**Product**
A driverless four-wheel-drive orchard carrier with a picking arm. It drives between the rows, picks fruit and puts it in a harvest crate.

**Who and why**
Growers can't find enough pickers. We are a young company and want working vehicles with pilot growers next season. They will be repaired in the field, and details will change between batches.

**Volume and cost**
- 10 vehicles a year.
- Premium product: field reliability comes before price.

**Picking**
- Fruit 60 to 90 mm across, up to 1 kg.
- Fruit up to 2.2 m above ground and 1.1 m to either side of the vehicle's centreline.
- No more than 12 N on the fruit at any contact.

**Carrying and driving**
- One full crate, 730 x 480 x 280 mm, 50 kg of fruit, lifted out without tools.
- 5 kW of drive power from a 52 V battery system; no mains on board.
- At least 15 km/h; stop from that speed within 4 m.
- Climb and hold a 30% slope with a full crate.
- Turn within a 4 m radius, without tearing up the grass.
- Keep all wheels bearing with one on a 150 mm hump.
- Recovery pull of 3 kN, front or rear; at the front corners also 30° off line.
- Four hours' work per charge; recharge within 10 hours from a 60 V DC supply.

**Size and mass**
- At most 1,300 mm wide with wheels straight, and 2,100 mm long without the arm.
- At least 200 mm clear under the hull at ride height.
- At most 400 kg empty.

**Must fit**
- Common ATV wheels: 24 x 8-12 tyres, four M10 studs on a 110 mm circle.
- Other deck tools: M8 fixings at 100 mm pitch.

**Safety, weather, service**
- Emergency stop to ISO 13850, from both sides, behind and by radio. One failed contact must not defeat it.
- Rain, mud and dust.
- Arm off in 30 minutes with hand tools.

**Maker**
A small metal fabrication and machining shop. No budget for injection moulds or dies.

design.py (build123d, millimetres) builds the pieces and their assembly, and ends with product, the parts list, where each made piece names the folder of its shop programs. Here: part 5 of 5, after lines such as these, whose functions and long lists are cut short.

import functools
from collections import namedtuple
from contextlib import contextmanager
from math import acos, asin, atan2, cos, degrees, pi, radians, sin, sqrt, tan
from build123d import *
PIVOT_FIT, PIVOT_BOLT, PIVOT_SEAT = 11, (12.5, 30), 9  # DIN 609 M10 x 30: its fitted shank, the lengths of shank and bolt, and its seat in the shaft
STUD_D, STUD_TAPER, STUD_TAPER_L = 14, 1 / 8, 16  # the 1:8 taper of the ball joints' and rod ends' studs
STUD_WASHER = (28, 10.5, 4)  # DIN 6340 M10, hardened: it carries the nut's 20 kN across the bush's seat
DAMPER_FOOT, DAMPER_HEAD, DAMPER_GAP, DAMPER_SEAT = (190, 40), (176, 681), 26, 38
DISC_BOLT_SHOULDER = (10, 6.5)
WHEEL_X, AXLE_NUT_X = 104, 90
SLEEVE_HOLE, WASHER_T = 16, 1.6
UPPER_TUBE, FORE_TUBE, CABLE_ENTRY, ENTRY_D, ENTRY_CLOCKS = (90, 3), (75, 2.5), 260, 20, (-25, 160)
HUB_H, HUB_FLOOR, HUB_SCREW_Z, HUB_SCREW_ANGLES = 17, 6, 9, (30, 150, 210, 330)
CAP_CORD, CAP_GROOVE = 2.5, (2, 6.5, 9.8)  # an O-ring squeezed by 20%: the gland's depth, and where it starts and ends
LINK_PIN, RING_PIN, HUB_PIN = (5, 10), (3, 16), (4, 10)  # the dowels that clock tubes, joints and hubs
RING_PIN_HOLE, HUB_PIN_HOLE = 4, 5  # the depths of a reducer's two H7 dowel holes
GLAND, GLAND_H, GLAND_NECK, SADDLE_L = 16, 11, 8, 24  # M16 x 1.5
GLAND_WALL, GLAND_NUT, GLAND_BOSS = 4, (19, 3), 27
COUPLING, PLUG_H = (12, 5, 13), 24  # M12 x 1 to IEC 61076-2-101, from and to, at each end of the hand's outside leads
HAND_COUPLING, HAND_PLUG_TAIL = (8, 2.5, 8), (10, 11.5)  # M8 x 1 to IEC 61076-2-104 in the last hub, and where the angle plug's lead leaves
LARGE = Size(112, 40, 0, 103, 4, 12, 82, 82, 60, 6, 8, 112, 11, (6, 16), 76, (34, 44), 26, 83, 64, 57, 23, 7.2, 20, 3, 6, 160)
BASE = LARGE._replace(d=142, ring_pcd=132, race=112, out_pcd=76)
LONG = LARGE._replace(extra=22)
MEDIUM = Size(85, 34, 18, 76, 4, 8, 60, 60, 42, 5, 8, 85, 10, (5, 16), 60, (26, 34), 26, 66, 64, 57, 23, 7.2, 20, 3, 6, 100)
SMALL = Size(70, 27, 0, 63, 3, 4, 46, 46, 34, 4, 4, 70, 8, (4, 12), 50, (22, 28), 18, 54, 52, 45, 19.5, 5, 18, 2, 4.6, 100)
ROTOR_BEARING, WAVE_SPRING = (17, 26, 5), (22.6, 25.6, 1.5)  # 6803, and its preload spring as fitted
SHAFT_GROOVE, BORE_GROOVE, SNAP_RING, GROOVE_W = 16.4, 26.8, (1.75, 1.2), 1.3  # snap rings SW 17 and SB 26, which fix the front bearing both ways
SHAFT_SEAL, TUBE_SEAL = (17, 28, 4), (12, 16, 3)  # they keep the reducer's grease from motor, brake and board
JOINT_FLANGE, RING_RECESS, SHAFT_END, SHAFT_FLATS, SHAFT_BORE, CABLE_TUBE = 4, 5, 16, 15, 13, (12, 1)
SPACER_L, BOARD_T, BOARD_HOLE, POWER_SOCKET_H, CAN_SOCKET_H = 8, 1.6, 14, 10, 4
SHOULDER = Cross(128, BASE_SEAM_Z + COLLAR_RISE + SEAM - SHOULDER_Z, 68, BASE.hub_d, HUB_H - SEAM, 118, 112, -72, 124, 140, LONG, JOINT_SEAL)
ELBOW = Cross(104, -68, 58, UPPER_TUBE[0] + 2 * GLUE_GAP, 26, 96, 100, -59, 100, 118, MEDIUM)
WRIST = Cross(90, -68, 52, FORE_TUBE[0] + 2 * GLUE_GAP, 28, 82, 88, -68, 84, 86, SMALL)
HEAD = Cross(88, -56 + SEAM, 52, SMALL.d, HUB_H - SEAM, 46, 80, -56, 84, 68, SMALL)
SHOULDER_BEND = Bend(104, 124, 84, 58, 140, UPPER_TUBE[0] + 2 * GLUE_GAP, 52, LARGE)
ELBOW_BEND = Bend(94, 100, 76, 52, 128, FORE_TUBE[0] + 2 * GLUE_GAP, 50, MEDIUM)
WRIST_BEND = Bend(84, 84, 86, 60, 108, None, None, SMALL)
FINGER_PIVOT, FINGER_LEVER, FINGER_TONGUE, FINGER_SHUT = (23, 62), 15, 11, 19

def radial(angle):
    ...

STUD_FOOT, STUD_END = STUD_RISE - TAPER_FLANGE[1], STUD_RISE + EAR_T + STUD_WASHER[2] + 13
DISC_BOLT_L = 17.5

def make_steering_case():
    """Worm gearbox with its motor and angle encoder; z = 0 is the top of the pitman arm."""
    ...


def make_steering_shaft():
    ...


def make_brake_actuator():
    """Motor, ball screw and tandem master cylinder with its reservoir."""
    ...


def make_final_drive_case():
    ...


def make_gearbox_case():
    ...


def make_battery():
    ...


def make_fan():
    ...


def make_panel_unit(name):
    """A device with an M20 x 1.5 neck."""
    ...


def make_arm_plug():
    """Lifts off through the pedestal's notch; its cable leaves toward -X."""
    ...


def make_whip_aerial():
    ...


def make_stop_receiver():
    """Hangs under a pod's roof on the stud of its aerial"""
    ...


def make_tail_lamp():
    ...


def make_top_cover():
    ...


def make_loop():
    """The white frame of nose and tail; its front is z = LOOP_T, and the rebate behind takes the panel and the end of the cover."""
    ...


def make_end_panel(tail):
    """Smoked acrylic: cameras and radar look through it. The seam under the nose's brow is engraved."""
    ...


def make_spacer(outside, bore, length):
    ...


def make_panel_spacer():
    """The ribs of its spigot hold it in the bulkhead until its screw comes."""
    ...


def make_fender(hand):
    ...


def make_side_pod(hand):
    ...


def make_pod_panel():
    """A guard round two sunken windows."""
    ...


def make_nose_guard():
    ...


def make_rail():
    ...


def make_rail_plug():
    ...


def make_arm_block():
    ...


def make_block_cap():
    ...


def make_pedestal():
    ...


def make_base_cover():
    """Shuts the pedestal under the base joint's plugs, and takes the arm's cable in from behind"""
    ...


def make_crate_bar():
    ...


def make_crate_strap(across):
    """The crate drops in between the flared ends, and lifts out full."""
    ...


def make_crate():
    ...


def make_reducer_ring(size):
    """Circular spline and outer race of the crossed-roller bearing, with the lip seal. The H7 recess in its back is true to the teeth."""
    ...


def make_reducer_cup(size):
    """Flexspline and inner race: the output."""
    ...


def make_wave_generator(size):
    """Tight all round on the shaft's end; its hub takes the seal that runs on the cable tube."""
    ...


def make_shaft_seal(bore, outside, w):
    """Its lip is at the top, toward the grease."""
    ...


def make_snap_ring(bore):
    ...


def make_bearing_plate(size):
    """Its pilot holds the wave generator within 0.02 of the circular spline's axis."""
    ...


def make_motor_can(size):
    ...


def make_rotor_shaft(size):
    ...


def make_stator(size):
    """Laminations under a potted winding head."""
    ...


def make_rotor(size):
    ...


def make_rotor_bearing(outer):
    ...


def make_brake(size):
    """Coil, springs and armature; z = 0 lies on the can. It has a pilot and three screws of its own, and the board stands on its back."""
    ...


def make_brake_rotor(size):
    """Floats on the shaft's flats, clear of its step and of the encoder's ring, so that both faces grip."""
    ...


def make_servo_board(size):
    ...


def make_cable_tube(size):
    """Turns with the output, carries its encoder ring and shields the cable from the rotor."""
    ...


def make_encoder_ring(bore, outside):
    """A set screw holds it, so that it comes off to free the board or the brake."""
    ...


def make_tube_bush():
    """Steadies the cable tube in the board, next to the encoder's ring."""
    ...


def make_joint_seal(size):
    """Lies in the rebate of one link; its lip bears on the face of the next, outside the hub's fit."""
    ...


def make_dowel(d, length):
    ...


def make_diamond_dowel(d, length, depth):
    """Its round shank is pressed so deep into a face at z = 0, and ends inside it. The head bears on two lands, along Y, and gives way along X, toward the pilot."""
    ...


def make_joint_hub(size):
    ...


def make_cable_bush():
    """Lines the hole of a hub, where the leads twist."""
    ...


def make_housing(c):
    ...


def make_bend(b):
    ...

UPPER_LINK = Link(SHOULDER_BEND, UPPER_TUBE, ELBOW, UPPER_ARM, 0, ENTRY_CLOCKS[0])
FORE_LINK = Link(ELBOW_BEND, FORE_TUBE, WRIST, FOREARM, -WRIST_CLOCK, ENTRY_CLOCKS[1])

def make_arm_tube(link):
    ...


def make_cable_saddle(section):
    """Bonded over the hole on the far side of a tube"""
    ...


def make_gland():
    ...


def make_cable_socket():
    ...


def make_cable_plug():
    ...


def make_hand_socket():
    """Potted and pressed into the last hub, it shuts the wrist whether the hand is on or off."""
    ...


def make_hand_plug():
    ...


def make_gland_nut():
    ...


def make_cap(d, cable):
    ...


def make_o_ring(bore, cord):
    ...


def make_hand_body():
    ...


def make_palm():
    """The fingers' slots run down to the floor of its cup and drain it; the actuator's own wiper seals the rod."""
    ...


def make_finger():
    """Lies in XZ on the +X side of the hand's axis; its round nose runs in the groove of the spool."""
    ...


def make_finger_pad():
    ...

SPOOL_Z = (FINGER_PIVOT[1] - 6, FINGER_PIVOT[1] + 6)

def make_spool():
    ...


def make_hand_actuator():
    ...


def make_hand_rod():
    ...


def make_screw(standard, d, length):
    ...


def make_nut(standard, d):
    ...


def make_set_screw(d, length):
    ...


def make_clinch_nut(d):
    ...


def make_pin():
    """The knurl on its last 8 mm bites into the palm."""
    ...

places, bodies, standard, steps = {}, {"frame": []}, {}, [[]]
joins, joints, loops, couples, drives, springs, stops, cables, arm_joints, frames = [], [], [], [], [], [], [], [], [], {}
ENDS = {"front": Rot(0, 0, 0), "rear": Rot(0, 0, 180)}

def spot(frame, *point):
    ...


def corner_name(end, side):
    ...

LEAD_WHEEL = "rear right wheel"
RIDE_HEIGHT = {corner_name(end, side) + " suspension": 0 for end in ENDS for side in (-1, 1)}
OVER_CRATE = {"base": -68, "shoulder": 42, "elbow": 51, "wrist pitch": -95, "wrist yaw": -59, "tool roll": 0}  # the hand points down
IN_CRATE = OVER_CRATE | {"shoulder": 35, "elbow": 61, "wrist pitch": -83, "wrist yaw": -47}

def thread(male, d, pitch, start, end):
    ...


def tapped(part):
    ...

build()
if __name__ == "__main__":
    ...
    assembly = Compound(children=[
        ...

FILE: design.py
        *[at * make_arm_plug() for at in places["Arm plug"]],  # Arm plug
        *[at * make_panel_unit("Camera") for at in places["Camera"]],  # Camera
        *[at * make_panel_unit("Ranger") for at in places["Ranger"]],  # Ranger
        *[at * make_panel_unit("Radar") for at in places["Radar"]],  # Radar
        *[at * make_whip_aerial() for at in places["Whip aerial"]],  # Whip aerial
        *[at * make_stop_receiver() for at in places["Stop receiver"]],  # Stop receiver
        *[at * make_panel_unit("Satellite aerial") for at in places["Satellite aerial"]],  # Satellite aerial
        *[at * make_tail_lamp() for at in places["Tail lamp"]],  # Tail lamp
        *[at * make_top_cover() for at in places["Top cover"]],  # Top cover
        *[at * make_clinch_nut(6) for at in places["Clinch nut M6"]],  # Clinch nut M6
        *[at * make_clinch_nut(5) for at in places["Clinch nut M5"]],  # Clinch nut M5
        *[at * make_clinch_nut(4) for at in places["Clinch nut M4"]],  # Clinch nut M4
        *[at * make_loop() for at in places["Loop"]],  # Loop
        *[at * make_end_panel(False) for at in places["Nose panel"]],  # Nose panel
        *[at * make_end_panel(True) for at in places["Tail panel"]],  # Tail panel
        *[at * make_panel_spacer() for at in places["Panel spacer"]],  # Panel spacer
        *[at * make_fender(1) for at in places["Fender A"]],  # Fender A
        *[at * make_fender(-1) for at in places["Fender B"]],  # Fender B
        *[at * make_side_pod(-1) for at in places["Side pod A"]],  # Side pod A
        *[at * make_side_pod(1) for at in places["Side pod B"]],  # Side pod B
        *[at * make_pod_panel() for at in places["Pod panel"]],  # Pod panel
        *[at * make_nose_guard() for at in places["Nose guard"]],  # Nose guard
        *[at * make_rail() for at in places["Rail"]],  # Rail
        *[at * make_rail_plug() for at in places["Rail plug"]],  # Rail plug
        *[at * make_arm_block() for at in places["Arm block"]],  # Arm block
        *[at * make_block_cap() for at in places["Block cap"]],  # Block cap
        *[at * make_pedestal() for at in places["Pedestal"]],  # Pedestal
        *[at * make_crate_bar() for at in places["Crate bar"]],  # Crate bar
        *[at * make_crate_strap(True) for at in places["Cross strap"]],  # Cross strap
        *[at * make_crate_strap(False) for at in places["Long strap"]],  # Long strap
        *[at * make_crate() for at in places["Crate"]],  # Crate
        *[at * make_reducer_ring(BASE) for at in places["Large reducer ring"]],  # Large reducer ring
        *[at * make_reducer_cup(BASE) for at in places["Large reducer cup"]],  # Large reducer cup
        *[at * make_wave_generator(BASE) for at in places["Large wave generator"]],  # Large wave generator
        *[at * make_motor_can(BASE) for at in places["Base motor can"]],  # Base motor can
        *[at * make_bearing_plate(BASE) for at in places["Base bearing plate"]],  # Base bearing plate
        *[at * make_joint_hub(BASE) for at in places["Base joint hub"]],  # Base joint hub
        *[at * make_joint_seal(BASE) for at in places["Base joint seal"]],  # Base joint seal
        *[at * make_stator(LARGE) for at in places["Large stator"]],  # Large stator
        *[at * make_rotor(LARGE) for at in places["Large rotor"]],  # Large rotor
        *[at * make_motor_can(LARGE) for at in places["Large motor can"]],  # Large motor can
        *[at * make_bearing_plate(LARGE) for at in places["Large bearing plate"]],  # Large bearing plate
        *[at * make_joint_hub(LARGE) for at in places["Large joint hub"]],  # Large joint hub
        *[at * make_joint_seal(LARGE) for at in places["Large joint seal"]],  # Large joint seal
        *[at * make_rotor_shaft(LARGE) for at in places["Large rotor shaft"]],  # Large rotor shaft
        *[at * make_cable_tube(BASE) for at in places["Large cable tube"]],  # Large cable tube
        *[at * make_brake(LARGE) for at in places["Large brake"]],  # Large brake
        *[at * make_brake_rotor(LARGE) for at in places["Large brake rotor"]],  # Large brake rotor
        *[at * make_servo_board(LARGE) for at in places["Large servo board"]],  # Large servo board
        *[at * make_reducer_ring(LONG) for at in places["Long reducer ring"]],  # Long reducer ring
        *[at * make_reducer_cup(LONG) for at in places["Long reducer cup"]],  # Long reducer cup
        *[at * make_wave_generator(LONG) for at in places["Long wave generator"]],  # Long wave generator
        *[at * make_cable_tube(LONG) for at in places["Long cable tube"]],  # Long cable tube
        *[at * make_reducer_ring(MEDIUM) for at in places["Medium reducer ring"]],  # Medium reducer ring
        *[at * make_reducer_cup(MEDIUM) for at in places["Medium reducer cup"]],  # Medium reducer cup
        *[at * make_wave_generator(MEDIUM) for at in places["Medium wave generator"]],  # Medium wave generator
        *[at * make_stator(MEDIUM) for at in places["Medium stator"]],  # Medium stator
        *[at * make_rotor(MEDIUM) for at in places["Medium rotor"]],  # Medium rotor
        *[at * make_motor_can(MEDIUM) for at in places["Medium motor can"]],  # Medium motor can
        *[at * make_bearing_plate(MEDIUM) for at in places["Medium bearing plate"]],  # Medium bearing plate
        *[at * make_joint_hub(MEDIUM) for at in places["Medium joint hub"]],  # Medium joint hub
        *[at * make_joint_seal(MEDIUM) for at in places["Medium joint seal"]],  # Medium joint seal
        *[at * make_rotor_shaft(MEDIUM) for at in places["Medium rotor shaft"]],  # Medium rotor shaft
        *[at * make_cable_tube(MEDIUM) for at in places["Medium cable tube"]],  # Medium cable tube
        *[at * make_brake(MEDIUM) for at in places["Medium brake"]],  # Medium brake
        *[at * make_brake_rotor(MEDIUM) for at in places["Medium brake rotor"]],  # Medium brake rotor
        *[at * make_reducer_ring(SMALL) for at in places["Small reducer ring"]],  # Small reducer ring
        *[at * make_reducer_cup(SMALL) for at in places["Small reducer cup"]],  # Small reducer cup
        *[at * make_wave_generator(SMALL) for at in places["Small wave generator"]],  # Small wave generator
        *[at * make_stator(SMALL) for at in places["Small stator"]],  # Small stator
        *[at * make_rotor(SMALL) for at in places["Small rotor"]],  # Small rotor
        *[at * make_motor_can(SMALL) for at in places["Small motor can"]],  # Small motor can
        *[at * make_bearing_plate(SMALL) for at in places["Small bearing plate"]],  # Small bearing plate
        *[at * make_joint_hub(SMALL) for at in places["Small joint hub"]],  # Small joint hub
        *[at * make_joint_seal(SMALL) for at in places["Small joint seal"]],  # Small joint seal
        *[at * make_rotor_shaft(SMALL) for at in places["Small rotor shaft"]],  # Small rotor shaft
        *[at * make_cable_tube(SMALL) for at in places["Small cable tube"]],  # Small cable tube
        *[at * make_brake(SMALL) for at in places["Small brake"]],  # Small brake
        *[at * make_brake_rotor(SMALL) for at in places["Small brake rotor"]],  # Small brake rotor
        *[at * make_servo_board(SMALL) for at in places["Small servo board"]],  # Small servo board
        *[at * make_rotor_bearing(True) for at in places["Rotor bearing outer"]],  # Rotor bearing outer
        *[at * make_rotor_bearing(False) for at in places["Rotor bearing inner"]],  # Rotor bearing inner
        *[at * make_snap_ring(SHAFT_GROOVE) for at in places["Shaft snap ring"]],  # Shaft snap ring
        *[at * make_snap_ring(BORE_GROOVE - 2 * SNAP_RING[0]) for at in places["Bore snap ring"]],  # Bore snap ring
        *[at * make_shaft_seal(*SHAFT_SEAL) for at in places["Shaft seal"]],  # Shaft seal
        *[at * make_shaft_seal(*TUBE_SEAL) for at in places["Tube seal"]],  # Tube seal
        *[at * make_encoder_ring(SHAFT_END, 28) for at in places["Motor encoder ring"]],  # Motor encoder ring
        *[at * make_encoder_ring(CABLE_TUBE[0], 26) for at in places["Output encoder ring"]],  # Output encoder ring
        *[at * make_cable_bush() for at in places["Cable bush"]],  # Cable bush
        *[at * make_tube_bush() for at in places["Tube bush"]],  # Tube bush
        *[at * make_spacer(WAVE_SPRING[1], WAVE_SPRING[0], WAVE_SPRING[2]) for at in places["Wave spring"]],  # Wave spring
        *[at * make_spacer(5, 2.7, SPACER_L) for at in places["Board spacer"]],  # Board spacer
        *[at * make_housing(SHOULDER) for at in places["Shoulder housing"]],  # Shoulder housing
        *[at * make_housing(ELBOW) for at in places["Elbow housing"]],  # Elbow housing
        *[at * make_housing(WRIST) for at in places["Wrist housing"]],  # Wrist housing
        *[at * make_housing(HEAD) for at in places["Head housing"]],  # Head housing
        *[at * make_bend(SHOULDER_BEND) for at in places["Shoulder bend"]],  # Shoulder bend
        *[at * make_bend(ELBOW_BEND) for at in places["Elbow bend"]],  # Elbow bend
        *[at * make_bend(WRIST_BEND) for at in places["Wrist bend"]],  # Wrist bend
        *[at * make_arm_tube(UPPER_LINK) for at in places["Upper arm tube"]],  # Upper arm tube
        *[at * make_arm_tube(FORE_LINK) for at in places["Forearm tube"]],  # Forearm tube
        *[at * make_cable_saddle(UPPER_TUBE) for at in places["Upper arm saddle"]],  # Upper arm saddle
        *[at * make_cable_saddle(FORE_TUBE) for at in places["Forearm saddle"]],  # Forearm saddle
        *[at * make_gland() for at in places["Arm gland"]],  # Arm gland
        *[at * make_cable_socket() for at in places["Cable socket"]],  # Cable socket
        *[at * make_cable_plug() for at in places["Cable plug"]],  # Cable plug
        *[at * make_hand_socket() for at in places["Hand socket"]],  # Hand socket
        *[at * make_hand_plug() for at in places["Hand plug"]],  # Hand plug
        *[at * make_gland_nut() for at in places["Gland nut"]],  # Gland nut
        *[at * make_cap(128, True) for at in places["Cap 128 with hole"]],  # Cap 128 with hole
        *[at * make_cap(112, True) for at in places["Cap 112 with hole"]],  # Cap 112 with hole
        *[at * make_cap(104, True) for at in places["Cap 104 with hole"]],  # Cap 104 with hole
        *[at * make_cap(100, False) for at in places["Cap 100"]],  # Cap 100
        *[at * make_cap(90, True) for at in places["Cap 90 with hole"]],  # Cap 90 with hole
        *[at * make_cap(88, False) for at in places["Cap 88"]],  # Cap 88
        *[at * make_cap(80, True) for at in places["Cap 80 with hole"]],  # Cap 80 with hole
        *[at * make_base_cover() for at in places["Base cover"]],  # Base cover
        *[at * make_hand_body() for at in places["Hand body"]],  # Hand body
        *[at * make_palm() for at in places["Palm"]],  # Palm
        *[at * make_finger() for at in places["Finger"]],  # Finger
        *[at * make_finger_pad() for at in places["Finger pad"]],  # Finger pad
        *[at * make_spool() for at in places["Spool"]],  # Spool
        *[at * make_hand_actuator() for at in places["Hand actuator"]],  # Hand actuator
        *[at * make_hand_rod() for at in places["Hand actuator rod"]],  # Hand actuator rod
        *[at * make_pin() for at in places["Finger pin"]],  # Finger pin
        *[at * make_screw("ISO7380", 3, 6) for at in places["Button screw M3x6"]],  # Button screw M3x6
        *[at * make_screw("ISO7380", 4, 10) for at in places["Button screw M4x10"]],  # Button screw M4x10
        *[at * make_screw("ISO7380", 4, 6) for at in places["Button screw M4x6"]],  # Button screw M4x6
        *[at * make_screw("ISO7380", 5, 12) for at in places["Button screw M5x12"]],  # Button screw M5x12
        *[at * make_screw("ISO7380", 6, 12) for at in places["Button screw M6x12"]],  # Button screw M6x12
        *[at * make_screw("ISO7380", 6, 16) for at in places["Button screw M6x16"]],  # Button screw M6x16
        *[at * make_screw("ISO4762", 2.5, 16) for at in places["Cap screw M2.5x16"]],  # Cap screw M2.5x16
        *[at * make_screw("ISO4762", 3, 16) for at in places["Cap screw M3x16"]],  # Cap screw M3x16
        *[at * make_screw("ISO4762", 3, 40) for at in places["Cap screw M3x40"]],  # Cap screw M3x40
        *[at * make_screw("ISO4762", 4, 16) for at in places["Cap screw M4x16"]],  # Cap screw M4x16
        *[at * make_screw("ISO4762", 4, 45) for at in places["Cap screw M4x45"]],  # Cap screw M4x45
        *[at * make_screw("ISO4762", 4, 55) for at in places["Cap screw M4x55"]],  # Cap screw M4x55
        *[at * make_screw("ISO4762", 5, 10) for at in places["Cap screw M5x10"]],  # Cap screw M5x10
        *[at * make_screw("ISO4762", 5, 16) for at in places["Cap screw M5x16"]],  # Cap screw M5x16
        *[at * make_screw("ISO4762", 6, 16) for at in places["Cap screw M6x16"]],  # Cap screw M6x16
        *[at * make_screw("ISO4762", 8, 16) for at in places["Cap screw M8x16"]],  # Cap screw M8x16
        *[at * make_screw("ISO4762", 8, 20) for at in places["Cap screw M8x20"]],  # Cap screw M8x20
        *[at * make_screw("ISO4762", 8, 25) for at in places["Cap screw M8x25"]],  # Cap screw M8x25
        *[at * make_screw("ISO4762", 8, 50) for at in places["Cap screw M8x50"]],  # Cap screw M8x50
        *[at * make_diamond_dowel(*HUB_PIN, HUB_FLOOR) for at in places["Dowel 4x10"]],  # Dowel 4x10
        *[at * make_diamond_dowel(*RING_PIN, RING_PIN_HOLE) for at in places["Dowel 3x16"]],  # Dowel 3x16
        *[at * make_dowel(*LINK_PIN) for at in places["Dowel 5x10"]],  # Dowel 5x10
        *[at * make_screw("ISO4017", 10, 50) for at in places["Hex bolt M10x50"]],  # Hex bolt M10x50
        *[at * make_screw("ISO4017", 8, 20) for at in places["Hex bolt M8x20"]],  # Hex bolt M8x20
        *[at * make_screw("ISO4017", 8, 55) for at in places["Hex bolt M8x55"]],  # Hex bolt M8x55
        *[at * make_nut("ISO7040", 10) for at in places["Lock nut M10"]],  # Lock nut M10
        *[at * make_nut("ISO7040", 16) for at in places["Lock nut M16"]],  # Lock nut M16
        *[at * make_nut("ISO7040", 5) for at in places["Lock nut M5"]],  # Lock nut M5
        *[at * make_nut("ISO7040", 8) for at in places["Lock nut M8"]],  # Lock nut M8
        *[at * make_nut("ISO4032", 10) for at in places["Nut M10x1.25"]],  # Nut M10x1.25
        *[at * make_o_ring(114, CAP_CORD) for at in places["O-ring 114x2.5"]],  # O-ring 114x2.5
        *[at * make_o_ring(22, CAP_CORD) for at in places["O-ring 22x2.5"]],  # O-ring 22x2.5
        *[at * make_o_ring(32, CAP_CORD) for at in places["O-ring 32x2.5"]],  # O-ring 32x2.5
        *[at * make_o_ring(66, CAP_CORD) for at in places["O-ring 66x2.5"]],  # O-ring 66x2.5
        *[at * make_o_ring(74, CAP_CORD) for at in places["O-ring 74x2.5"]],  # O-ring 74x2.5
        *[at * make_o_ring(76, CAP_CORD) for at in places["O-ring 76x2.5"]],  # O-ring 76x2.5
        *[at * make_o_ring(86, CAP_CORD) for at in places["O-ring 86x2.5"]],  # O-ring 86x2.5
        *[at * make_o_ring(90, CAP_CORD) for at in places["O-ring 90x2.5"]],  # O-ring 90x2.5
        *[at * make_o_ring(98, CAP_CORD) for at in places["O-ring 98x2.5"]],  # O-ring 98x2.5
        *[at * make_set_screw(2.5, 6) for at in places["Set screw M2.5x6"]],  # Set screw M2.5x6
        *[at * make_screw("ISO10642", 3, 8) for at in places["Sunk screw M3x8"]],  # Sunk screw M3x8
        *[at * make_screw("ISO10642", 4, 12) for at in places["Sunk screw M4x12"]],  # Sunk screw M4x12
        *[at * make_screw("ISO10642", 5, 16) for at in places["Sunk screw M5x16"]],  # Sunk screw M5x16
        *[at * make_screw("ISO10642", 6, 16) for at in places["Sunk screw M6x16"]],  # Sunk screw M6x16
        *[at * make_screw("TAPPING", 2.9, 9.5) for at in places["Tapping screw 2.9x9.5"]],  # Tapping screw 2.9x9.5
        *[at * make_screw("TAPPING", 2.9, 13) for at in places["Tapping screw 2.9x13"]],  # Tapping screw 2.9x13
        *[at * make_screw("TAPPING", 3.9, 13) for at in places["Tapping screw 3.9x13"]],  # Tapping screw 3.9x13
        *[at * make_screw("TAPPING", 4.8, 13) for at in places["Tapping screw 4.8x13"]],  # Tapping screw 4.8x13
        *[at * make_screw("TAPPING", 4.8, 45) for at in places["Tapping screw 4.8x45"]],  # Tapping screw 4.8x45
        *[at * make_nut("ISO4035", 12) for at in places["Thin nut M12"]],  # Thin nut M12
        *[at * make_nut("ISO4035", 20) for at in places["Thin nut M20x1.5"]],  # Thin nut M20x1.5
        *[at * make_spacer(*STUD_WASHER) for at in places["Washer M10"]],  # Washer M10
        *[at * make_spacer(30, 17, 3) for at in places["Washer M16"]],  # Washer M16
        *[at * make_spacer(12, 6.4, WASHER_T) for at in places["Washer M6"]],  # Washer M6
    ])
    wheels = [corner_name(end, side) + " wheel" for end in ENDS for side in (-1, 1)]
    product = {
        "name": "Driverless orchard carrier with picking arm",
        "yearly": 10,
        "pieces": {
            "Keel tube": {"folder": "keel_tube", "material": "mild steel S235", "finish": "#1c1c1e paint"},
            "Deck tube": {"folder": "deck_tube", "material": "mild steel S235", "finish": "#1c1c1e paint"},
            "Cross tube": {"folder": "cross_tube", "material": "mild steel S235", "finish": "#1c1c1e paint"},
            "Frame post": {"folder": "frame_post", "material": "mild steel S235", "finish": "#1c1c1e paint"},
            "Frame brace": {"folder": "frame_brace", "material": "mild steel S235", "finish": "#1c1c1e paint"},
            "End bulkhead": {"folder": "end_bulkhead", "material": "structural steel S355", "finish": "#1c1c1e paint"},
            "Inner bulkhead": {"folder": "inner_bulkhead", "material": "structural steel S355", "finish": "#1c1c1e paint"},
            "Gusset": {"folder": "gusset", "material": "structural steel S355", "finish": "#1c1c1e paint"},
            "Tow rib": {"folder": "tow_rib", "material": "structural steel S355", "finish": "#1c1c1e paint"},
            "Tow beam": {"folder": "tow_beam", "material": "structural steel S355", "finish": "#1c1c1e paint"},
            "Tow gusset": {"folder": "tow_gusset", "material": "structural steel S355", "finish": "#1c1c1e paint"},
            "Damper bridge": {"folder": "damper_bridge", "material": "mild steel S235", "finish": "#1c1c1e paint"},
            "Floor plate": {"folder": "floor_plate", "material": "structural steel S355", "finish": "#1c1c1e paint"},
            "Deck pan": {"folder": "deck_pan", "material": "mild steel S235", "finish": "#1c1c1e paint"},
            "Rail post": {"folder": "rail_post", "material": "mild steel S235", "finish": "#1c1c1e paint"},
            "Pod stay": {"folder": "pod_stay", "material": "mild steel S235", "finish": "#1c1c1e paint"},
            "Fender stay": {"folder": "fender_stay", "material": "mild steel S235", "finish": "#1c1c1e paint"},
            "Cover stay": {"folder": "cover_stay", "material": "mild steel S235", "finish": "#1c1c1e paint"},
            "Side tow plate": {"folder": "side_tow_plate", "material": "mild steel S235", "finish": "#1c1c1e paint"},
            "Middle tow plate": {"folder": "middle_tow_plate", "material": "mild steel S235", "finish": "#1c1c1e paint"},
            "Guard tab": {"folder": "guard_tab", "material": "mild steel S235", "finish": "#1c1c1e paint"},
            "Wishbone eye": {"folder": "wishbone_eye", "material": "mild steel S235", "finish": "#1c1c1e paint"},
            "Damper lug": {"folder": "damper_lug", "material": "mild steel S235", "finish": "#1c1c1e paint"},
            "Toe anchor": {"folder": "toe_anchor", "material": "mild steel S235", "finish": "#1c1c1e paint"},
            "Toe block": {"folder": "toe_block", "material": "mild steel S235", "finish": "#1c1c1e paint"},
            "Tie rod": {"folder": "tie_rod", "material": "mild steel S235", "finish": "#1c1c1e paint"},
            "Pitman arm": {"folder": "pitman_arm", "material": "mild steel S235", "finish": "#1c1c1e paint"},
            "Tow ring": {"folder": "tow_ring", "material": "mild steel S235", "finish": "#2b2c2e paint"},
            "Hoop": {"folder": "hoop", "material": "mild steel S235", "finish": "#2b2c2e paint"},
            "Hoop spigot": {"folder": "hoop_spigot", "material": "mild steel S235", "finish": "#2b2c2e paint"},
            "Belly plate": {"folder": "belly_plate", "material": "aluminium 5052-H32", "finish": "#1c1c1e paint"},
            "Wishbone tube": {"folder": "wishbone_tube", "material": "structural steel S355", "finish": "#1c1c1e paint"},
            "Pivot tube": {"folder": "pivot_tube", "material": "structural steel S355", "finish": "#1c1c1e paint"},
            "Guard strip": {"folder": "guard_strip", "material": "mild steel S235", "finish": "#1c1c1e paint"},
            "Lower nose plate": {"folder": "lower_nose_plate", "material": "mild steel S235", "finish": "#1c1c1e paint"},
            "Upper nose plate": {"folder": "upper_nose_plate", "material": "structural steel S355", "finish": "#1c1c1e paint"},
            "Pivot bush": {"folder": "pivot_bush", "material": "acetal (POM)", "finish": "black plastic"},
            "Pivot shaft": {"folder": "pivot_shaft", "material": "stainless steel 303", "finish": "stainless steel"},
            "Arm guard A": {"folder": "arm_guard_a", "material": "aluminium 5052-H32", "finish": "#2b2c2e paint"},
            "Arm guard B": {"folder": "arm_guard_b", "material": "aluminium 5052-H32", "finish": "#2b2c2e paint"},
            "Boot guard": {"folder": "boot_guard", "material": "mild steel S235", "finish": "#1c1c1e paint"},
            "Knuckle": {"folder": "knuckle", "material": "aluminium 7075-T6", "finish": "#1c1c1e paint"},
            "Taper bush": {"folder": "taper_bush", "material": "steel C45", "finish": "zinc steel"},
            "Hub": {"folder": "hub", "material": "steel C45", "finish": "zinc steel"},
            "Brake disc": {"folder": "brake_disc", "material": "stainless steel 420", "finish": "stainless steel"},
            "Road spring": {"folder": "road_spring", "material": "spring steel", "finish": "#1c1c1e paint"},
            "Front propeller shaft": {"bought": "ATV propeller shaft 420 long, 500 Nm, with two universal joints and a sprung, booted slip spline", "finish": "blackened steel", "material": "steel", "grams": 1800},
            "Rear propeller shaft": {"bought": "ATV propeller shaft 640 long, 500 Nm, with two universal joints and a sprung, booted slip spline", "finish": "blackened steel", "material": "steel", "grams": 2200},
            "Ball joint": {"bought": "ATV ball joint, 34 press-in, 1:8 taper stud M10", "finish": "blackened steel", "material": "steel", "grams": 110},
            "Ball stud": {"bought": "ATV ball joint, 34 press-in, 1:8 taper stud M10", "finish": "blackened steel", "material": "steel", "grams": 90, "threads": [thread(True, 10, 1.5, (0, 0, STUD_FOOT + STUD_TAPER_L), (0, 0, STUD_END))]},
            "Upper ball joint": {"bought": "ATV upper ball joint, low 34 press-in, 1:8 taper stud M10", "finish": "blackened steel", "material": "steel", "grams": 85},
            "Upper ball stud": {"bought": "ATV upper ball joint, low 34 press-in, 1:8 taper stud M10", "finish": "blackened steel", "material": "steel", "grams": 90, "threads": [thread(True, 10, 1.5, (0, 0, STUD_FOOT + STUD_TAPER_L), (0, 0, STUD_END))]},
            "Rod end": {"bought": "ATV tie rod end M12, 1:8 taper stud M10", "finish": "blackened steel", "material": "steel", "grams": 90, "threads": [thread(True, 12, 1.75, (16, 0, 0), (52, 0, 0))]},
            "Rod end stud": {"bought": "ATV tie rod end M12, 1:8 taper stud M10", "finish": "blackened steel", "material": "steel", "grams": 70, "threads": [thread(True, 10, 1.5, (0, 0, STUD_FOOT + STUD_TAPER_L), (0, 0, STUD_END))]},
            "Hub bearing outer": {"bought": "sealed double-row wheel bearing DAC 30 x 55 x 32", "finish": "steel", "material": "steel", "grams": 170},
            "Hub bearing inner": {"bought": "sealed double-row wheel bearing DAC 30 x 55 x 32", "finish": "steel", "material": "steel", "grams": 130},
            "Ball joint circlip": {"bought": "external circlip DIN 471 34 x 1.5", "finish": "blackened steel", "material": "spring steel", "grams": 4, "flexible": True},
            "Lead grommet": {"bought": "snap-in grommet 10 x 5 for 2 sheet", "finish": "black rubber", "material": "rubber EPDM", "grams": 2},
            "Lamp grommet": {"bought": "snap-in grommet 10 x 5 for 4 sheet", "finish": "black rubber", "material": "rubber EPDM", "grams": 2},
            "Deck grommet": {"bought": "snap-in grommet 13 x 9 for 2 sheet", "finish": "black rubber", "material": "rubber EPDM", "grams": 2},
            "Mount sleeve": {"bought": "steel spacer sleeve 15.5 x 8.4 x 32", "finish": "zinc steel", "material": "steel", "grams": 33},
            "Circlip": {"bought": "internal circlip DIN 472 55 x 2", "finish": "blackened steel", "material": "spring steel", "grams": 8, "flexible": True},
            "Way grommet": {"bought": "snap-in oblong grommet 48 x 96", "finish": "black rubber", "material": "rubber EPDM", "grams": 5},
            "Stop hood": {"folder": "stop_hood", "material": "PA12", "finish": "#232427 plastic"},
            "Hood seal": {"bought": "self-adhesive EPDM foam tape 6 x 3", "finish": "black rubber", "material": "foam", "grams": 1},
            "Front lid": {"folder": "front_lid", "material": "aluminium 5052-H32", "finish": "#2b2c2e paint"},
            "Main lid": {"folder": "main_lid", "material": "aluminium 5052-H32", "finish": "#2b2c2e paint"},
            "Axle stay": {"bought": "steel spacer sleeve 20 x 8.4 x 33", "finish": "zinc steel", "material": "steel", "grams": 67},
            "Shim washer": {"bought": "shim washer 20 x 8.4, from a set 0.2 to 2 thick", "finish": "stainless steel", "material": "stainless steel", "grams": 2},
            "Pivot shim": {"bought": "shim washer 30 x 11.2, from a set 0.2 to 2 thick", "finish": "stainless steel", "material": "stainless steel", "grams": 5},
            "Pivot bolt": {"bought": "hexagon fitted bolt DIN 609 M10 x 30, shank 11, grade 8.8", "finish": "zinc steel", "material": "steel", "grams": 31, "threads": [thread(True, 10, 1.5, (0, 0, -PIVOT_BOLT[0]), (0, 0, -PIVOT_BOLT[1]))]},
            "Pitman washer": {"bought": "large washer DIN 440 M8, 28 x 9 x 3", "finish": "zinc steel", "material": "steel", "grams": 13},
            "Washer M10": {"bought": "hardened washer DIN 6340 M10, 28 x 10.5 x 4, 350 HV", "finish": "zinc steel", "material": "steel", "grams": 17},
            "Wheel stud": {"bought": "press-in wheel stud M10 x 1.25 x 25, knurled 12", "finish": "zinc steel", "material": "steel", "grams": 24, "threads": [thread(True, 10, 1.25, (0, 0, 9), (0, 0, 25))]},
            "Disc bolt": {"bought": "ATV brake disc bolt M8 x 17.5 with 10 shoulder, grade 10.9", "finish": "zinc steel", "material": "steel", "grams": 13, "threads": [thread(True, 8, 1.25, (0, 0, -DISC_BOLT_SHOULDER[1]), (0, 0, -DISC_BOLT_L))]},
            "Caliper": {"bought": "hydraulic brake caliper with pads, 32 piston", "finish": "#1c1c1e paint", "material": "aluminium", "grams": 850},
            "Rim": {"bought": "ATV wheel 12 x 6.5, 4 x 110, with tubeless tyre 24 x 8-12 fitted", "finish": "#3c3f44 paint", "material": "steel", "grams": 3600},
            "Tyre": {"bought": "ATV wheel 12 x 6.5, 4 x 110, with tubeless tyre 24 x 8-12 fitted", "finish": "black rubber", "material": "rubber", "grams": 7400},
            "Damper body": {"bought": "gas damper, 95 stroke, with bump and rebound stops", "finish": "#1c1c1e paint", "material": "steel", "grams": 750, "threads": [thread(True, 40, 1.5, (0, 0, 24), (0, 0, 70))]},
            "Damper rod": {"bought": "gas damper, 95 stroke, with bump and rebound stops", "finish": "blackened steel", "material": "steel", "grams": 450},
            "Spring collar": {"bought": "spring preload collar M40 x 1.5", "finish": "#1c1c1e paint", "material": "aluminium", "grams": 50, "threads": [thread(False, 40, 1.5, (0, 0, DAMPER_SEAT - 6), (0, 0, DAMPER_SEAT + 8))]},
            "Inner joint": {"bought": "ATV half shaft with two booted constant-velocity joints", "finish": "blackened steel", "material": "steel", "grams": 650},
            "Outer joint": {"bought": "ATV half shaft with two booted constant-velocity joints", "finish": "blackened steel", "material": "steel", "grams": 750, "threads": [thread(True, 16, 2, (0, 0, AXLE_NUT_X - 4), (0, 0, AXLE_NUT_X + 25))]},
            "Joint cage": {"bought": "ATV half shaft with two booted constant-velocity joints", "finish": "steel", "material": "steel", "grams": 130},
            "Half shaft": {"bought": "ATV half shaft with two booted constant-velocity joints", "finish": "#18181a plastic", "material": "steel", "grams": 1400},
            "Final drive case": {"bought": "ATV final drive, bevel gearbox 4:1 with differential", "finish": "#2b2c2e paint", "material": "aluminium", "grams": 5200, "threads": tapped(make_final_drive_case())},
            "Side gear": {"bought": "ATV final drive, bevel gearbox 4:1 with differential", "finish": "steel", "material": "steel", "grams": 1000},
            "Drive pinion": {"bought": "ATV final drive, bevel gearbox 4:1 with differential", "finish": "steel", "material": "steel", "grams": 900},
            "Gearbox case": {"bought": "two-stage transfer gearbox 7.5:1 with front and rear outputs", "finish": "aluminium", "material": "aluminium", "grams": 7000, "threads": tapped(make_gearbox_case())},
            "Gearbox input": {"bought": "two-stage transfer gearbox 7.5:1 with front and rear outputs", "finish": "steel", "material": "steel", "grams": 2600},
            "Gearbox output": {"bought": "two-stage transfer gearbox 7.5:1 with front and rear outputs", "finish": "steel", "material": "steel", "grams": 2400},
            "Traction stator": {"bought": "magnet-assisted reluctance motor 48 V 5 kW, 0.28 Nm/A, 39 Nm to 1220 rpm, 4500 rpm at most, with encoder and spring-applied brake", "finish": "#2b2c2e paint", "material": "aluminium", "grams": 14000},
            "Traction rotor": {"bought": "magnet-assisted reluctance motor 48 V 5 kW, 0.28 Nm/A, 39 Nm to 1220 rpm, 4500 rpm at most, with encoder and spring-applied brake", "finish": "steel", "material": "steel", "grams": 6500},
            "Steering case": {"bought": "steering servo motor 48 V 150 W with self-locking worm gearbox, 60 Nm, driver and angle encoder", "finish": "#2b2c2e paint", "material": "aluminium", "grams": 4300, "threads": tapped(make_steering_case())},
            "Steering shaft": {"bought": "steering servo motor 48 V 150 W with self-locking worm gearbox, 60 Nm, driver and angle encoder", "finish": "steel", "material": "steel", "grams": 900, "threads": tapped(make_steering_shaft())},
            "Brake actuator": {"bought": "electro-hydraulic brake actuator 24 V 100 W, 140 bar, with driver, pressure sensor, CAN and stop input", "finish": "#2b2c2e paint", "material": "aluminium", "grams": 2800, "threads": tapped(make_brake_actuator())},
            "Battery": {"bought": "lithium-ion battery pack 14S 51.8 V 55 Ah in a sealed aluminium case, with protection (BMS), thermistors and fuse", "finish": "#33363b paint", "material": "aluminium", "grams": 24000, "threads": tapped(make_battery())},
            "Computer": {"bought": "navigation computer 12 V 60 W with inertial unit, satellite receiver, radio, CAN and watchdog contacts", "finish": "aluminium", "material": "aluminium", "grams": 2100},
            "Converter": {"bought": "DC-DC converter 48 V to 24 V and 12 V, 500 W", "finish": "aluminium", "material": "aluminium", "grams": 1100},
            "Inverter": {"bought": "traction inverter 48 V 5 kW, 140 A, 210 A peak, 97% efficient, with field weakening, brake output, CAN and safe torque off", "finish": "aluminium", "material": "aluminium", "grams": 2600},
            "Contactor box": {"bought": "contactor box 48 V 250 A with two contactors and their mirror contacts, precharge, main fuse, branch fuses and CAN hub", "finish": "aluminium", "material": "aluminium", "grams": 1400},
            "Charger": {"bought": "sealed DC charge controller, 60 V in, 58.8 V 17 A out, with blocking diode", "finish": "aluminium", "material": "aluminium", "grams": 3200},
            "Fan": {"bought": "fan 120 x 25, 24 V 10 W, 220 m3/h, IP68, with M4 inserts", "finish": "black plastic", "material": "plastic", "grams": 250, "threads": tapped(make_fan())},
            "Stop board": {"folder": "stop_board", "material": "FR4", "finish": "green plastic"},
            "Board standoff": {"bought": "STANDOFF M3x16"},
            "Stop button": {"bought": "emergency stop button 24 V, two contacts, IP67, M20", "finish": "#c0281e plastic", "material": "plastic", "grams": 60, "threads": [thread(True, 20, 1.5, (0, 0, 0), (0, 0, -26))]},
            "Key switch": {"bought": "key switch 60 V 2 A, off, on and sprung start, IP67, M20", "finish": "black plastic", "material": "plastic", "grams": 55, "threads": [thread(True, 20, 1.5, (0, 0, 0), (0, 0, -26))]},
            "Socket": {"bought": "sealed keyed charging socket 60 V 30 A, M20", "finish": "black plastic", "material": "plastic", "grams": 50, "threads": [thread(True, 20, 1.5, (0, 0, 0), (0, 0, -26))]},
            "Arm socket": {"bought": "sealed keyed socket 60 V 45 A with bus contacts, M20, coupling M26", "finish": "black plastic", "material": "plastic", "grams": 50, "threads": [thread(True, 20, 1.5, (0, 0, 0), (0, 0, -26)), thread(True, 26, 1.5, (0, 0, 4), (0, 0, 16))]},
            "Arm plug": {"bought": "sealed keyed angle plug 60 V 45 A with bus contacts, coupling nut M26", "finish": "black plastic", "material": "plastic", "grams": 60, "threads": [thread(False, 26, 1.5, (0, 0, 6), (0, 0, 16))]},
            "Camera": {"bought": "sealed wide-angle camera 12 V 2 W, M20", "finish": "#22304a plastic", "material": "plastic", "grams": 70, "threads": [thread(True, 20, 1.5, (0, 0, 0), (0, 0, -26))]},
            "Ranger": {"bought": "ultrasonic ranger 12 V, M20", "finish": "#59636e plastic", "material": "plastic", "grams": 45, "threads": [thread(True, 20, 1.5, (0, 0, 0), (0, 0, -26))]},
            "Radar": {"bought": "radar 60 GHz, 12 V 3 W, 9 m range, with CAN, IP67, M20", "finish": "black plastic", "material": "plastic", "grams": 140, "threads": [thread(True, 20, 1.5, (0, 0, 0), (0, 0, -26))]},
            "Whip aerial": {"bought": "radio whip aerial, M8 stud", "finish": "black plastic", "material": "plastic", "grams": 25, "threads": [thread(True, 8, 1.25, (0, 0, 0), (0, 0, -16))]},
            "Stop receiver": {"bought": "radio emergency stop receiver 24 V 2 W with two safety contacts, IP67", "finish": "black plastic", "material": "plastic", "grams": 130, "threads": tapped(make_stop_receiver())},
            "Satellite aerial": {"bought": "satellite aerial on a 300 mast, M20", "finish": "#2b2c2e plastic", "material": "plastic", "grams": 260, "threads": [thread(True, 20, 1.5, (0, 0, 0), (0, 0, -26))]},
            "Tail lamp": {"bought": "LED tail lamp 12 V 2 W, M8 stud", "finish": "#b3121f plastic", "material": "plastic", "grams": 60, "threads": [thread(True, 8, 1.25, (0, 0, 0), (0, 0, -17))]},
            "Top cover": {"folder": "top_cover", "material": "aluminium 5052-H32", "finish": "#2b2c2e paint"},
            "Clinch nut M6": {"bought": "CLINCH M6"},
            "Clinch nut M5": {"bought": "CLINCH M5"},
            "Clinch nut M4": {"bought": "CLINCH M4"},
            "Loop": {"folder": "loop", "material": "ASA", "finish": "#e6eae8 plastic"},
            "Nose panel": {"folder": "nose_panel", "material": "acrylic", "finish": "#161414 plastic"},
            "Tail panel": {"folder": "tail_panel", "material": "acrylic", "finish": "#161414 plastic"},
            "Panel spacer": {"bought": "nylon push-in spacer 14 x 5.3 x 23 with knurled spigot 7", "finish": "black plastic", "material": "PA6", "grams": 3},
            "Fender A": {"folder": "fender_a", "material": "ASA", "finish": "#e6eae8 plastic"},
            "Fender B": {"folder": "fender_b", "material": "ASA", "finish": "#e6eae8 plastic"},
            "Side pod A": {"folder": "side_pod_a", "material": "ASA", "finish": "#303234 plastic"},
            "Side pod B": {"folder": "side_pod_b", "material": "ASA", "finish": "#303234 plastic"},
            "Pod panel": {"folder": "pod_panel", "material": "PA12", "finish": "#121316 plastic"},
            "Nose guard": {"folder": "nose_guard", "material": "HDPE", "finish": "#2b2c2e plastic"},
            "Rail": {"folder": "rail", "material": "aluminium 6063-T6", "finish": "#3a3c3f paint"},
            "Rail plug": {"folder": "rail_plug", "material": "PA12", "finish": "#222325 plastic"},
            "Arm block": {"folder": "arm_block", "material": "aluminium 6063-T6", "finish": "#2b2c2e paint"},
            "Block cap": {"folder": "block_cap", "material": "PA12", "finish": "#2b2c2e plastic"},
            "Pedestal": {"folder": "pedestal", "material": "aluminium 6061-T6", "finish": "#c4c8d0 paint"},
            "Crate bar": {"folder": "crate_bar", "material": "aluminium 6063-T6", "finish": "#1c1c1e paint"},
            "Cross strap": {"folder": "cross_strap", "material": "aluminium 5052-H32", "finish": "#1c1c1e paint"},
            "Long strap": {"folder": "long_strap", "material": "aluminium 5052-H32", "finish": "#1c1c1e paint"},
            "Crate": {"bought": "slotted harvest crate 730 x 480 x 280", "finish": "#b4b7b9 plastic", "material": "HDPE", "grams": 4200},
            "Large reducer ring": {"bought": "flat strain wave reducer size 32, 160:1, 150 Nm, 260 peak, hollow, 142 across, with lip seal and wide crossed-roller bearing for 580 Nm of tilt", "finish": "blackened steel", "material": "steel", "grams": 2200},

            "Large reducer cup": {"bought": "flat strain wave reducer size 32, 160:1, 150 Nm, 260 peak, hollow, 142 across, with lip seal and wide crossed-roller bearing for 580 Nm of tilt", "finish": "steel", "material": "steel", "grams": 1300, "threads": tapped(make_reducer_cup(BASE))},
            "Large wave generator": {"bought": "flat strain wave reducer size 32, 160:1, 150 Nm, 260 peak, hollow, 142 across, with lip seal and wide crossed-roller bearing for 580 Nm of tilt", "finish": "steel", "material": "steel", "grams": 200},
            "Base motor can": {"folder": "base_motor_can", "material": "aluminium 6061-T6", "finish": "aluminium"},
            "Base bearing plate": {"folder": "base_bearing_plate", "material": "aluminium 6061-T6", "finish": "aluminium"},
            "Base joint hub": {"folder": "base_joint_hub", "material": "aluminium 6061-T6", "finish": "#c4c8d0 paint"},
            "Base joint seal": {"bought": "axial lip seal 143 x 2.4 x 4.3", "finish": "black rubber", "material": "rubber NBR", "grams": 4},
            "Large stator": {"bought": "frameless motor 76 x 26, 48 V 450 W, 1.8 Nm", "finish": "copper", "material": "steel", "grams": 480},
            "Large rotor": {"bought": "frameless motor 76 x 26, 48 V 450 W, 1.8 Nm", "finish": "steel", "material": "steel", "grams": 130},
            "Large motor can": {"folder": "large_motor_can", "material": "aluminium 6061-T6", "finish": "aluminium"},
            "Large bearing plate": {"folder": "large_bearing_plate", "material": "aluminium 6061-T6", "finish": "aluminium"},
            "Large joint hub": {"folder": "large_joint_hub", "material": "aluminium 6061-T6", "finish": "aluminium"},
            "Large joint seal": {"bought": "axial lip seal 113 x 2.4 x 4.3", "finish": "black rubber", "material": "rubber NBR", "grams": 3},
            "Large rotor shaft": {"folder": "large_rotor_shaft", "material": "stainless steel 303", "finish": "stainless steel"},
            "Large cable tube": {"folder": "large_cable_tube", "material": "stainless steel 304", "finish": "stainless steel"},
            "Large brake": {"bought": "spring-applied brake 48 V, 2.5 Nm", "finish": "blackened steel", "material": "steel", "grams": 190, "threads": tapped(make_brake(LARGE))},
            "Large brake rotor": {"bought": "spring-applied brake 48 V, 2.5 Nm", "finish": "steel", "material": "steel", "grams": 25},
            "Large servo board": {"folder": "large_servo_board", "material": "FR4", "finish": "green plastic"},
            "Long reducer ring": {"bought": "long-cup strain wave reducer size 32, 160:1, 200 Nm, 480 peak, hollow, with lip seal and crossed-roller bearing for 310 Nm of tilt", "finish": "blackened steel", "material": "steel", "grams": 1850},
            "Long reducer cup": {"bought": "long-cup strain wave reducer size 32, 160:1, 200 Nm, 480 peak, hollow, with lip seal and crossed-roller bearing for 310 Nm of tilt", "finish": "steel", "material": "steel", "grams": 850, "threads": tapped(make_reducer_cup(LONG))},
            "Long wave generator": {"bought": "long-cup strain wave reducer size 32, 160:1, 200 Nm, 480 peak, hollow, with lip seal and crossed-roller bearing for 310 Nm of tilt", "finish": "steel", "material": "steel", "grams": 200},
            "Long cable tube": {"folder": "long_cable_tube", "material": "stainless steel 304", "finish": "stainless steel"},
            "Medium reducer ring": {"bought": "long-cup strain wave reducer size 25, 100:1, 87 Nm, 200 peak, hollow, with lip seal and crossed-roller bearing for 155 Nm of tilt", "finish": "blackened steel", "material": "steel", "grams": 940},
            "Medium reducer cup": {"bought": "long-cup strain wave reducer size 25, 100:1, 87 Nm, 200 peak, hollow, with lip seal and crossed-roller bearing for 155 Nm of tilt", "finish": "steel", "material": "steel", "grams": 450, "threads": tapped(make_reducer_cup(MEDIUM))},
            "Medium wave generator": {"bought": "long-cup strain wave reducer size 25, 100:1, 87 Nm, 200 peak, hollow, with lip seal and crossed-roller bearing for 155 Nm of tilt", "finish": "steel", "material": "steel", "grams": 110},
            "Medium stator": {"bought": "frameless motor 60 x 26, 48 V 250 W, 1 Nm", "finish": "copper", "material": "steel", "grams": 290},
            "Medium rotor": {"bought": "frameless motor 60 x 26, 48 V 250 W, 1 Nm", "finish": "steel", "material": "steel", "grams": 75},
            "Medium motor can": {"folder": "medium_motor_can", "material": "aluminium 6061-T6", "finish": "aluminium"},
            "Medium bearing plate": {"folder": "medium_bearing_plate", "material": "aluminium 6061-T6", "finish": "aluminium"},
            "Medium joint hub": {"folder": "medium_joint_hub", "material": "aluminium 6061-T6", "finish": "aluminium"},
            "Medium joint seal": {"bought": "axial lip seal 86 x 2.4 x 4.3", "finish": "black rubber", "material": "rubber NBR", "grams": 3},
            "Medium rotor shaft": {"folder": "medium_rotor_shaft", "material": "stainless steel 303", "finish": "stainless steel"},
            "Medium cable tube": {"folder": "medium_cable_tube", "material": "stainless steel 304", "finish": "stainless steel"},
            "Medium brake": {"bought": "spring-applied brake 48 V, 1.2 Nm", "finish": "blackened steel", "material": "steel", "grams": 180, "threads": tapped(make_brake(MEDIUM))},
            "Medium brake rotor": {"bought": "spring-applied brake 48 V, 1.2 Nm", "finish": "steel", "material": "steel", "grams": 25},
            "Small reducer ring": {"bought": "flat strain wave reducer size 20, 100:1, 28 Nm, 57 peak, hollow, with lip seal and crossed-roller bearing for 90 Nm of tilt", "finish": "blackened steel", "material": "steel", "grams": 330},
            "Small reducer cup": {"bought": "flat strain wave reducer size 20, 100:1, 28 Nm, 57 peak, hollow, with lip seal and crossed-roller bearing for 90 Nm of tilt", "finish": "steel", "material": "steel", "grams": 260, "threads": tapped(make_reducer_cup(SMALL))},
            "Small wave generator": {"bought": "flat strain wave reducer size 20, 100:1, 28 Nm, 57 peak, hollow, with lip seal and crossed-roller bearing for 90 Nm of tilt", "finish": "steel", "material": "steel", "grams": 60},
            "Small stator": {"bought": "frameless motor 50 x 18, 48 V 100 W, 0.35 Nm", "finish": "copper", "material": "steel", "grams": 120},
            "Small rotor": {"bought": "frameless motor 50 x 18, 48 V 100 W, 0.35 Nm", "finish": "steel", "material": "steel", "grams": 30},
            "Small motor can": {"folder": "small_motor_can", "material": "aluminium 6061-T6", "finish": "aluminium"},
            "Small bearing plate": {"folder": "small_bearing_plate", "material": "aluminium 6061-T6", "finish": "aluminium"},
            "Small joint hub": {"folder": "small_joint_hub", "material": "aluminium 6061-T6", "finish": "aluminium"},
            "Small joint seal": {"bought": "axial lip seal 71 x 2.4 x 4.3", "finish": "black rubber", "material": "rubber NBR", "grams": 3},
            "Small rotor shaft": {"folder": "small_rotor_shaft", "material": "stainless steel 303", "finish": "stainless steel"},
            "Small cable tube": {"folder": "small_cable_tube", "material": "stainless steel 304", "finish": "stainless steel"},
            "Small brake": {"bought": "spring-applied brake 48 V, 0.5 Nm", "finish": "blackened steel", "material": "steel", "grams": 90, "threads": tapped(make_brake(SMALL))},
            "Small brake rotor": {"bought": "spring-applied brake 48 V, 0.5 Nm", "finish": "steel", "material": "steel", "grams": 15},
            "Small servo board": {"folder": "small_servo_board", "material": "FR4", "finish": "green plastic"},
            "Rotor bearing outer": {"bought": "BEARING 6803"},
            "Rotor bearing inner": {"bought": "BEARING 6803"},
            "Shaft snap ring": {"bought": "external snap ring SW 17, 1.75 x 1.2", "finish": "blackened steel", "material": "spring steel", "grams": 0.9, "flexible": True},
            "Bore snap ring": {"bought": "internal snap ring SB 26, 1.75 x 1.2", "finish": "blackened steel", "material": "spring steel", "grams": 1.2, "flexible": True},
            "Shaft seal": {"bought": "radial shaft seal 17 x 28 x 4", "finish": "black rubber", "material": "rubber NBR", "grams": 3},
            "Tube seal": {"bought": "radial shaft seal 12 x 16 x 3", "finish": "black rubber", "material": "rubber NBR", "grams": 0.6},
            "Motor encoder ring": {"bought": "magnetic encoder ring 16 x 28 on a set-screw hub", "finish": "#3a3a3c plastic", "material": "steel", "grams": 12, "threads": tapped(make_encoder_ring(SHAFT_END, 28))},
            "Output encoder ring": {"bought": "magnetic encoder ring 12 x 26 on a set-screw hub", "finish": "#3a3a3c plastic", "material": "steel", "grams": 12, "threads": tapped(make_encoder_ring(CABLE_TUBE[0], 26))},
            "Cable bush": {"bought": "flanged plastic bush 10 x 12 x 9", "finish": "black plastic", "material": "PA6", "grams": 0.7},
            "Tube bush": {"bought": "flanged plain bearing 12 x 14 x 4", "finish": "black plastic", "material": "acetal (POM)", "grams": 0.3},
            "Wave spring": {"bought": "bearing preload wave spring 25.6 x 22.6, 3 free, 40 N at 1.5", "finish": "stainless steel", "material": "spring steel", "grams": 0.6, "flexible": True},
            "Board spacer": {"bought": "aluminium spacer 5 x 2.7 x 8", "finish": "aluminium", "material": "aluminium", "grams": 0.3},
            "Shoulder housing": {"folder": "shoulder_housing", "material": "aluminium A356", "finish": "#c4c8d0 paint"},
            "Elbow housing": {"folder": "elbow_housing", "material": "aluminium A356", "finish": "#c4c8d0 paint"},
            "Wrist housing": {"folder": "wrist_housing", "material": "aluminium A356", "finish": "#c4c8d0 paint"},
            "Head housing": {"folder": "head_housing", "material": "aluminium A356", "finish": "#c4c8d0 paint"},
            "Shoulder bend": {"folder": "shoulder_bend", "material": "aluminium A356", "finish": "#c4c8d0 paint"},
            "Elbow bend": {"folder": "elbow_bend", "material": "aluminium A356", "finish": "#c4c8d0 paint"},
            "Wrist bend": {"folder": "wrist_bend", "material": "aluminium A356", "finish": "#c4c8d0 paint"},
            "Upper arm tube": {"folder": "upper_arm_tube", "material": "aluminium 6061-T6", "finish": "#c4c8d0 paint"},
            "Forearm tube": {"folder": "forearm_tube", "material": "aluminium 6061-T6", "finish": "#c4c8d0 paint"},
            "Upper arm saddle": {"folder": "upper_arm_saddle", "material": "PA12", "finish": "#1a1a1c plastic"},
            "Forearm saddle": {"folder": "forearm_saddle", "material": "PA12", "finish": "#1a1a1c plastic"},
            "Arm gland": {"bought": "low cable gland M16 x 1.5 with strain relief, for 9 cable, IP68", "finish": "black plastic", "material": "PA6", "grams": 5, "threads": [thread(True, GLAND, 1.5, (0, 0, 0), (0, 0, -GLAND_NECK))]},
            "Cable socket": {"bought": "keyed M12 panel socket, 4 poles, 60 V 4 A, IP67, neck M16 x 1.5, with a latching header behind", "finish": "black plastic", "material": "PA6", "grams": 9,
                             "threads": [thread(True, GLAND, 1.5, (0, 0, 0), (0, 0, -GLAND_NECK)), thread(True, COUPLING[0], 1, (0, 0, 4), (0, 0, COUPLING[2]))]},
            "Cable plug": {"bought": "keyed M12 plug, 4 poles, 60 V 4 A, IP67, moulded on its lead", "finish": "black plastic", "material": "PA6", "grams": 8, "threads": [thread(False, COUPLING[0], 1, (0, 0, COUPLING[1]), (0, 0, COUPLING[2]))]},
            "Hand socket": {"bought": "keyed M8 press-in socket, 4 poles, 60 V 3 A, potted, IP67, with leads", "finish": "brass", "material": "brass", "grams": 7, "threads": [thread(True, HAND_COUPLING[0], 1, (0, 0, 1.5), (0, 0, HAND_COUPLING[2]))]},
            "Hand plug": {"bought": "keyed M8 angle plug, 4 poles, 60 V 3 A, IP67, moulded on its lead", "finish": "black plastic", "material": "PA6", "grams": 4, "threads": [thread(False, HAND_COUPLING[0], 1, (0, 0, HAND_COUPLING[1]), (0, 0, HAND_COUPLING[2]))]},
            "Gland nut": {"bought": "gland lock nut M16 x 1.5, 19 across flats", "finish": "brass", "material": "brass", "grams": 3, "threads": [thread(False, GLAND, 1.5, (0, 0, 0), (0, 0, -GLAND_NUT[1]))]},
            "Cap 128 with hole": {"folder": "cap_128_with_hole", "material": "PA12", "finish": "#1a1a1c plastic"},
            "Cap 112 with hole": {"folder": "cap_112_with_hole", "material": "PA12", "finish": "#1a1a1c plastic"},
            "Cap 104 with hole": {"folder": "cap_104_with_hole", "material": "PA12", "finish": "#1a1a1c plastic"},
            "Cap 100": {"folder": "cap_100", "material": "PA12", "finish": "#1a1a1c plastic"},
            "Cap 90 with hole": {"folder": "cap_90_with_hole", "material": "PA12", "finish": "#1a1a1c plastic"},
            "Cap 88": {"folder": "cap_88", "material": "PA12", "finish": "#1a1a1c plastic"},
            "Cap 80 with hole": {"folder": "cap_80_with_hole", "material": "PA12", "finish": "#1a1a1c plastic"},
            "Base cover": {"folder": "base_cover", "material": "PA12", "finish": "#1a1a1c plastic"},
            "Hand body": {"folder": "hand_body", "material": "PA12", "finish": "#c4c8d0 paint"},
            "Palm": {"folder": "palm", "material": "PA12", "finish": "#232427 plastic"},
            "Finger": {"folder": "finger", "material": "PA12", "finish": "#232427 plastic"},
            "Finger pad": {"folder": "finger_pad", "material": "rubber NR", "finish": "black rubber"},
            "Spool": {"folder": "spool", "material": "brass C360", "finish": "brass"},
            "Hand actuator": {"bought": "linear servo actuator 48 V 15 W, self-locking lead screw, 600 N, 7 stroke, IP67, with rod wiper, driver, current limit, position sensor and CAN", "finish": "steel", "material": "steel", "grams": 95, "threads": tapped(make_hand_actuator())},
            "Hand actuator rod": {"bought": "linear servo actuator 48 V 15 W, self-locking lead screw, 600 N, 7 stroke, IP67, with rod wiper, driver, current limit, position sensor and CAN", "finish": "steel", "material": "steel", "grams": 6, "threads": [thread(True, 4, 0.7, (0, 0, SPOOL_Z[0]), (0, 0, SPOOL_Z[1] - 1))]},
            "Finger pin": {"bought": "knurled stainless pin 3 x 30", "finish": "stainless steel", "material": "stainless steel", "grams": 1.7},
            "Dowel 4x10": {"bought": "diamond pin 4 x 10, hardened and ground: shank 4 s6 x 5.5, head 3.96 x 4.5 with lands 1 wide", "finish": "steel", "material": "steel", "grams": 0.8},
            "Dowel 3x16": {"bought": "diamond pin 3 x 16, hardened and ground: shank 3 s6 x 3.5, head 2.96 x 12.5 with lands 0.75 wide", "finish": "steel", "material": "steel", "grams": 0.6},
            **standard,
        },
        "bodies": bodies,
        "joins": joins,
        "joints": joints,
        "loops": loops,
        "couples": couples,
        "springs": springs,
        "stops": stops,
        "drives": drives,
        # Rails
        #   52 V, 110 Ah, 250 A: two battery modules, each with its fuse and protection, on 9 mm leads to the contactor box.
        #     Behind both contactors, each on its fuse: inverter (110 A, 170 peak, 10 mm leads), steering servo (10 A, 6 mm), hand (0.5 A, 8 mm),
        #     and arm (28 A with all six joints at their rated torque and speed, 58 A at their peak; 9 mm, through the 45 A socket).
        #     Ahead of them, on branch fuses: converter (12 A, 6 mm), which the key switch in one pod turns on, and charge controller
        #     (17 A, 7 mm), which an outside 60 V supply feeds through the socket in the other. There is no mains on board.
        #   24 V, 12 A, from the converter: stop board with the radio stop (5 mm), brake actuator (5 mm), the inverter's fan (3 mm).
        #   12 V, 15 A, from the converter: computer (5 mm) with its three cameras, two radars, pod cameras, rangers and aerials; tail lamps (3 mm).
        #   CAN, from the computer (4 mm): inverter, brake actuator, and the contactor box, whose hub passes it on to steering, arm and hand.
        # Drives
        #   Traction motor: three 10 mm phases of 25 mm2 (140 A, 210 peak) from the inverter; encoder and parking brake share a 6 mm cable to it.
        #   Steering servo and hand actuator: driver, current limit and position sensor are built in; supply and CAN share one cable each.
        #     The hand's cable parts at an M12 socket on the deck, at each cap and saddle, and at an M8 socket in the last hub.
        #   Service brakes: the actuator sets the pressure that the computer asks for, and reports it, by CAN.
        #   Arm joints: one servo board each, chained through the hollow shafts: 3 mm leads (12 AWG) on single 3.5 mm bullet plugs (35 A, 60 peak)
        #     as far as the elbow, 2 mm (16 AWG) on 2 mm ones (15 A, 30 peak) in the wrist, and the CAN pair on a JST GH plug. Plus has a pin
        #     where minus has a socket, so that they can't be crossed. Each board feeds its motor (three leads) and its spring-applied brake (2 mm),
        #     and reads the motor's and the output's encoder ring with a chip on either side.
        # Stop: three buttons (one in each pod, one at the tail), the radio stop and the computer's watchdog each break both channels of the
        #   stop board (5 mm cables). One channel lies in the plus and one in the minus, so that a crushed cable blows the fuse. Each has a
        #   force-guided relay and a contactor of its own; either cuts inverter, steering, arm and hand, and opens the brake actuator's stop
        #   input, which brakes the wheels. The brakes of the arm and of the traction motor close. The relays hold themselves, and come
        #   back only when the key is turned to start while both of them and both contactors are seen to be open.
        "cables": cables,
        "rolls": {"along": [0, -1, 0], "wheels": [[wheel, frames[wheel + " tyre"]] for wheel in wheels], "driven_by": LEAD_WHEEL},
        "tools": [{"on": "Palm-1", "at": spot(frames["hand"], 0, 0, 160), "payload_kg": 1}],
        "carries": [{"on": ["Crate-1"], "newtons": 500}],
        "order": steps[0],
        "show": [
            {"move": {"traction": 360, **RIDE_HEIGHT}, "seconds": 0.7},
            {"move": {"steering": 20}, "seconds": 0.6},
            {"move": {"steering": 0, "shoulder": -8, "elbow": -18, "wrist pitch": -15}, "seconds": 0.6},
            {"move": {"grip": 4}, "seconds": 0.8},
            {"move": {"tool roll": 60, "wrist yaw": 25, "wrist pitch": 5}, "seconds": 0.4},
            {"move": OVER_CRATE, "seconds": 1.1},
            {"move": IN_CRATE, "seconds": 0.4},
            {"move": {"grip": 0}, "seconds": 0.8},
            {"move": OVER_CRATE, "seconds": 0.3},
            {"move": dict.fromkeys(OVER_CRATE, 0), "seconds": 1.1},
        ],
        "spec": {"grams": 362000, "volts": 52, "watts": 5000,
                 "loads": [{"on": "Tow ring-4", "newtons": 3000, "way": [0, 1, 0]}, {"on": "Tow ring-2", "newtons": 3000, "way": radial(-60)}],
                 "work": [{"drive": "grip", "by": "motor", "out": "finger 1", "travel": FINGER_SHUT - 1, "newtons": 9 * 110, "rated": 600}]},  # 9 N at the middle of a pad
    }
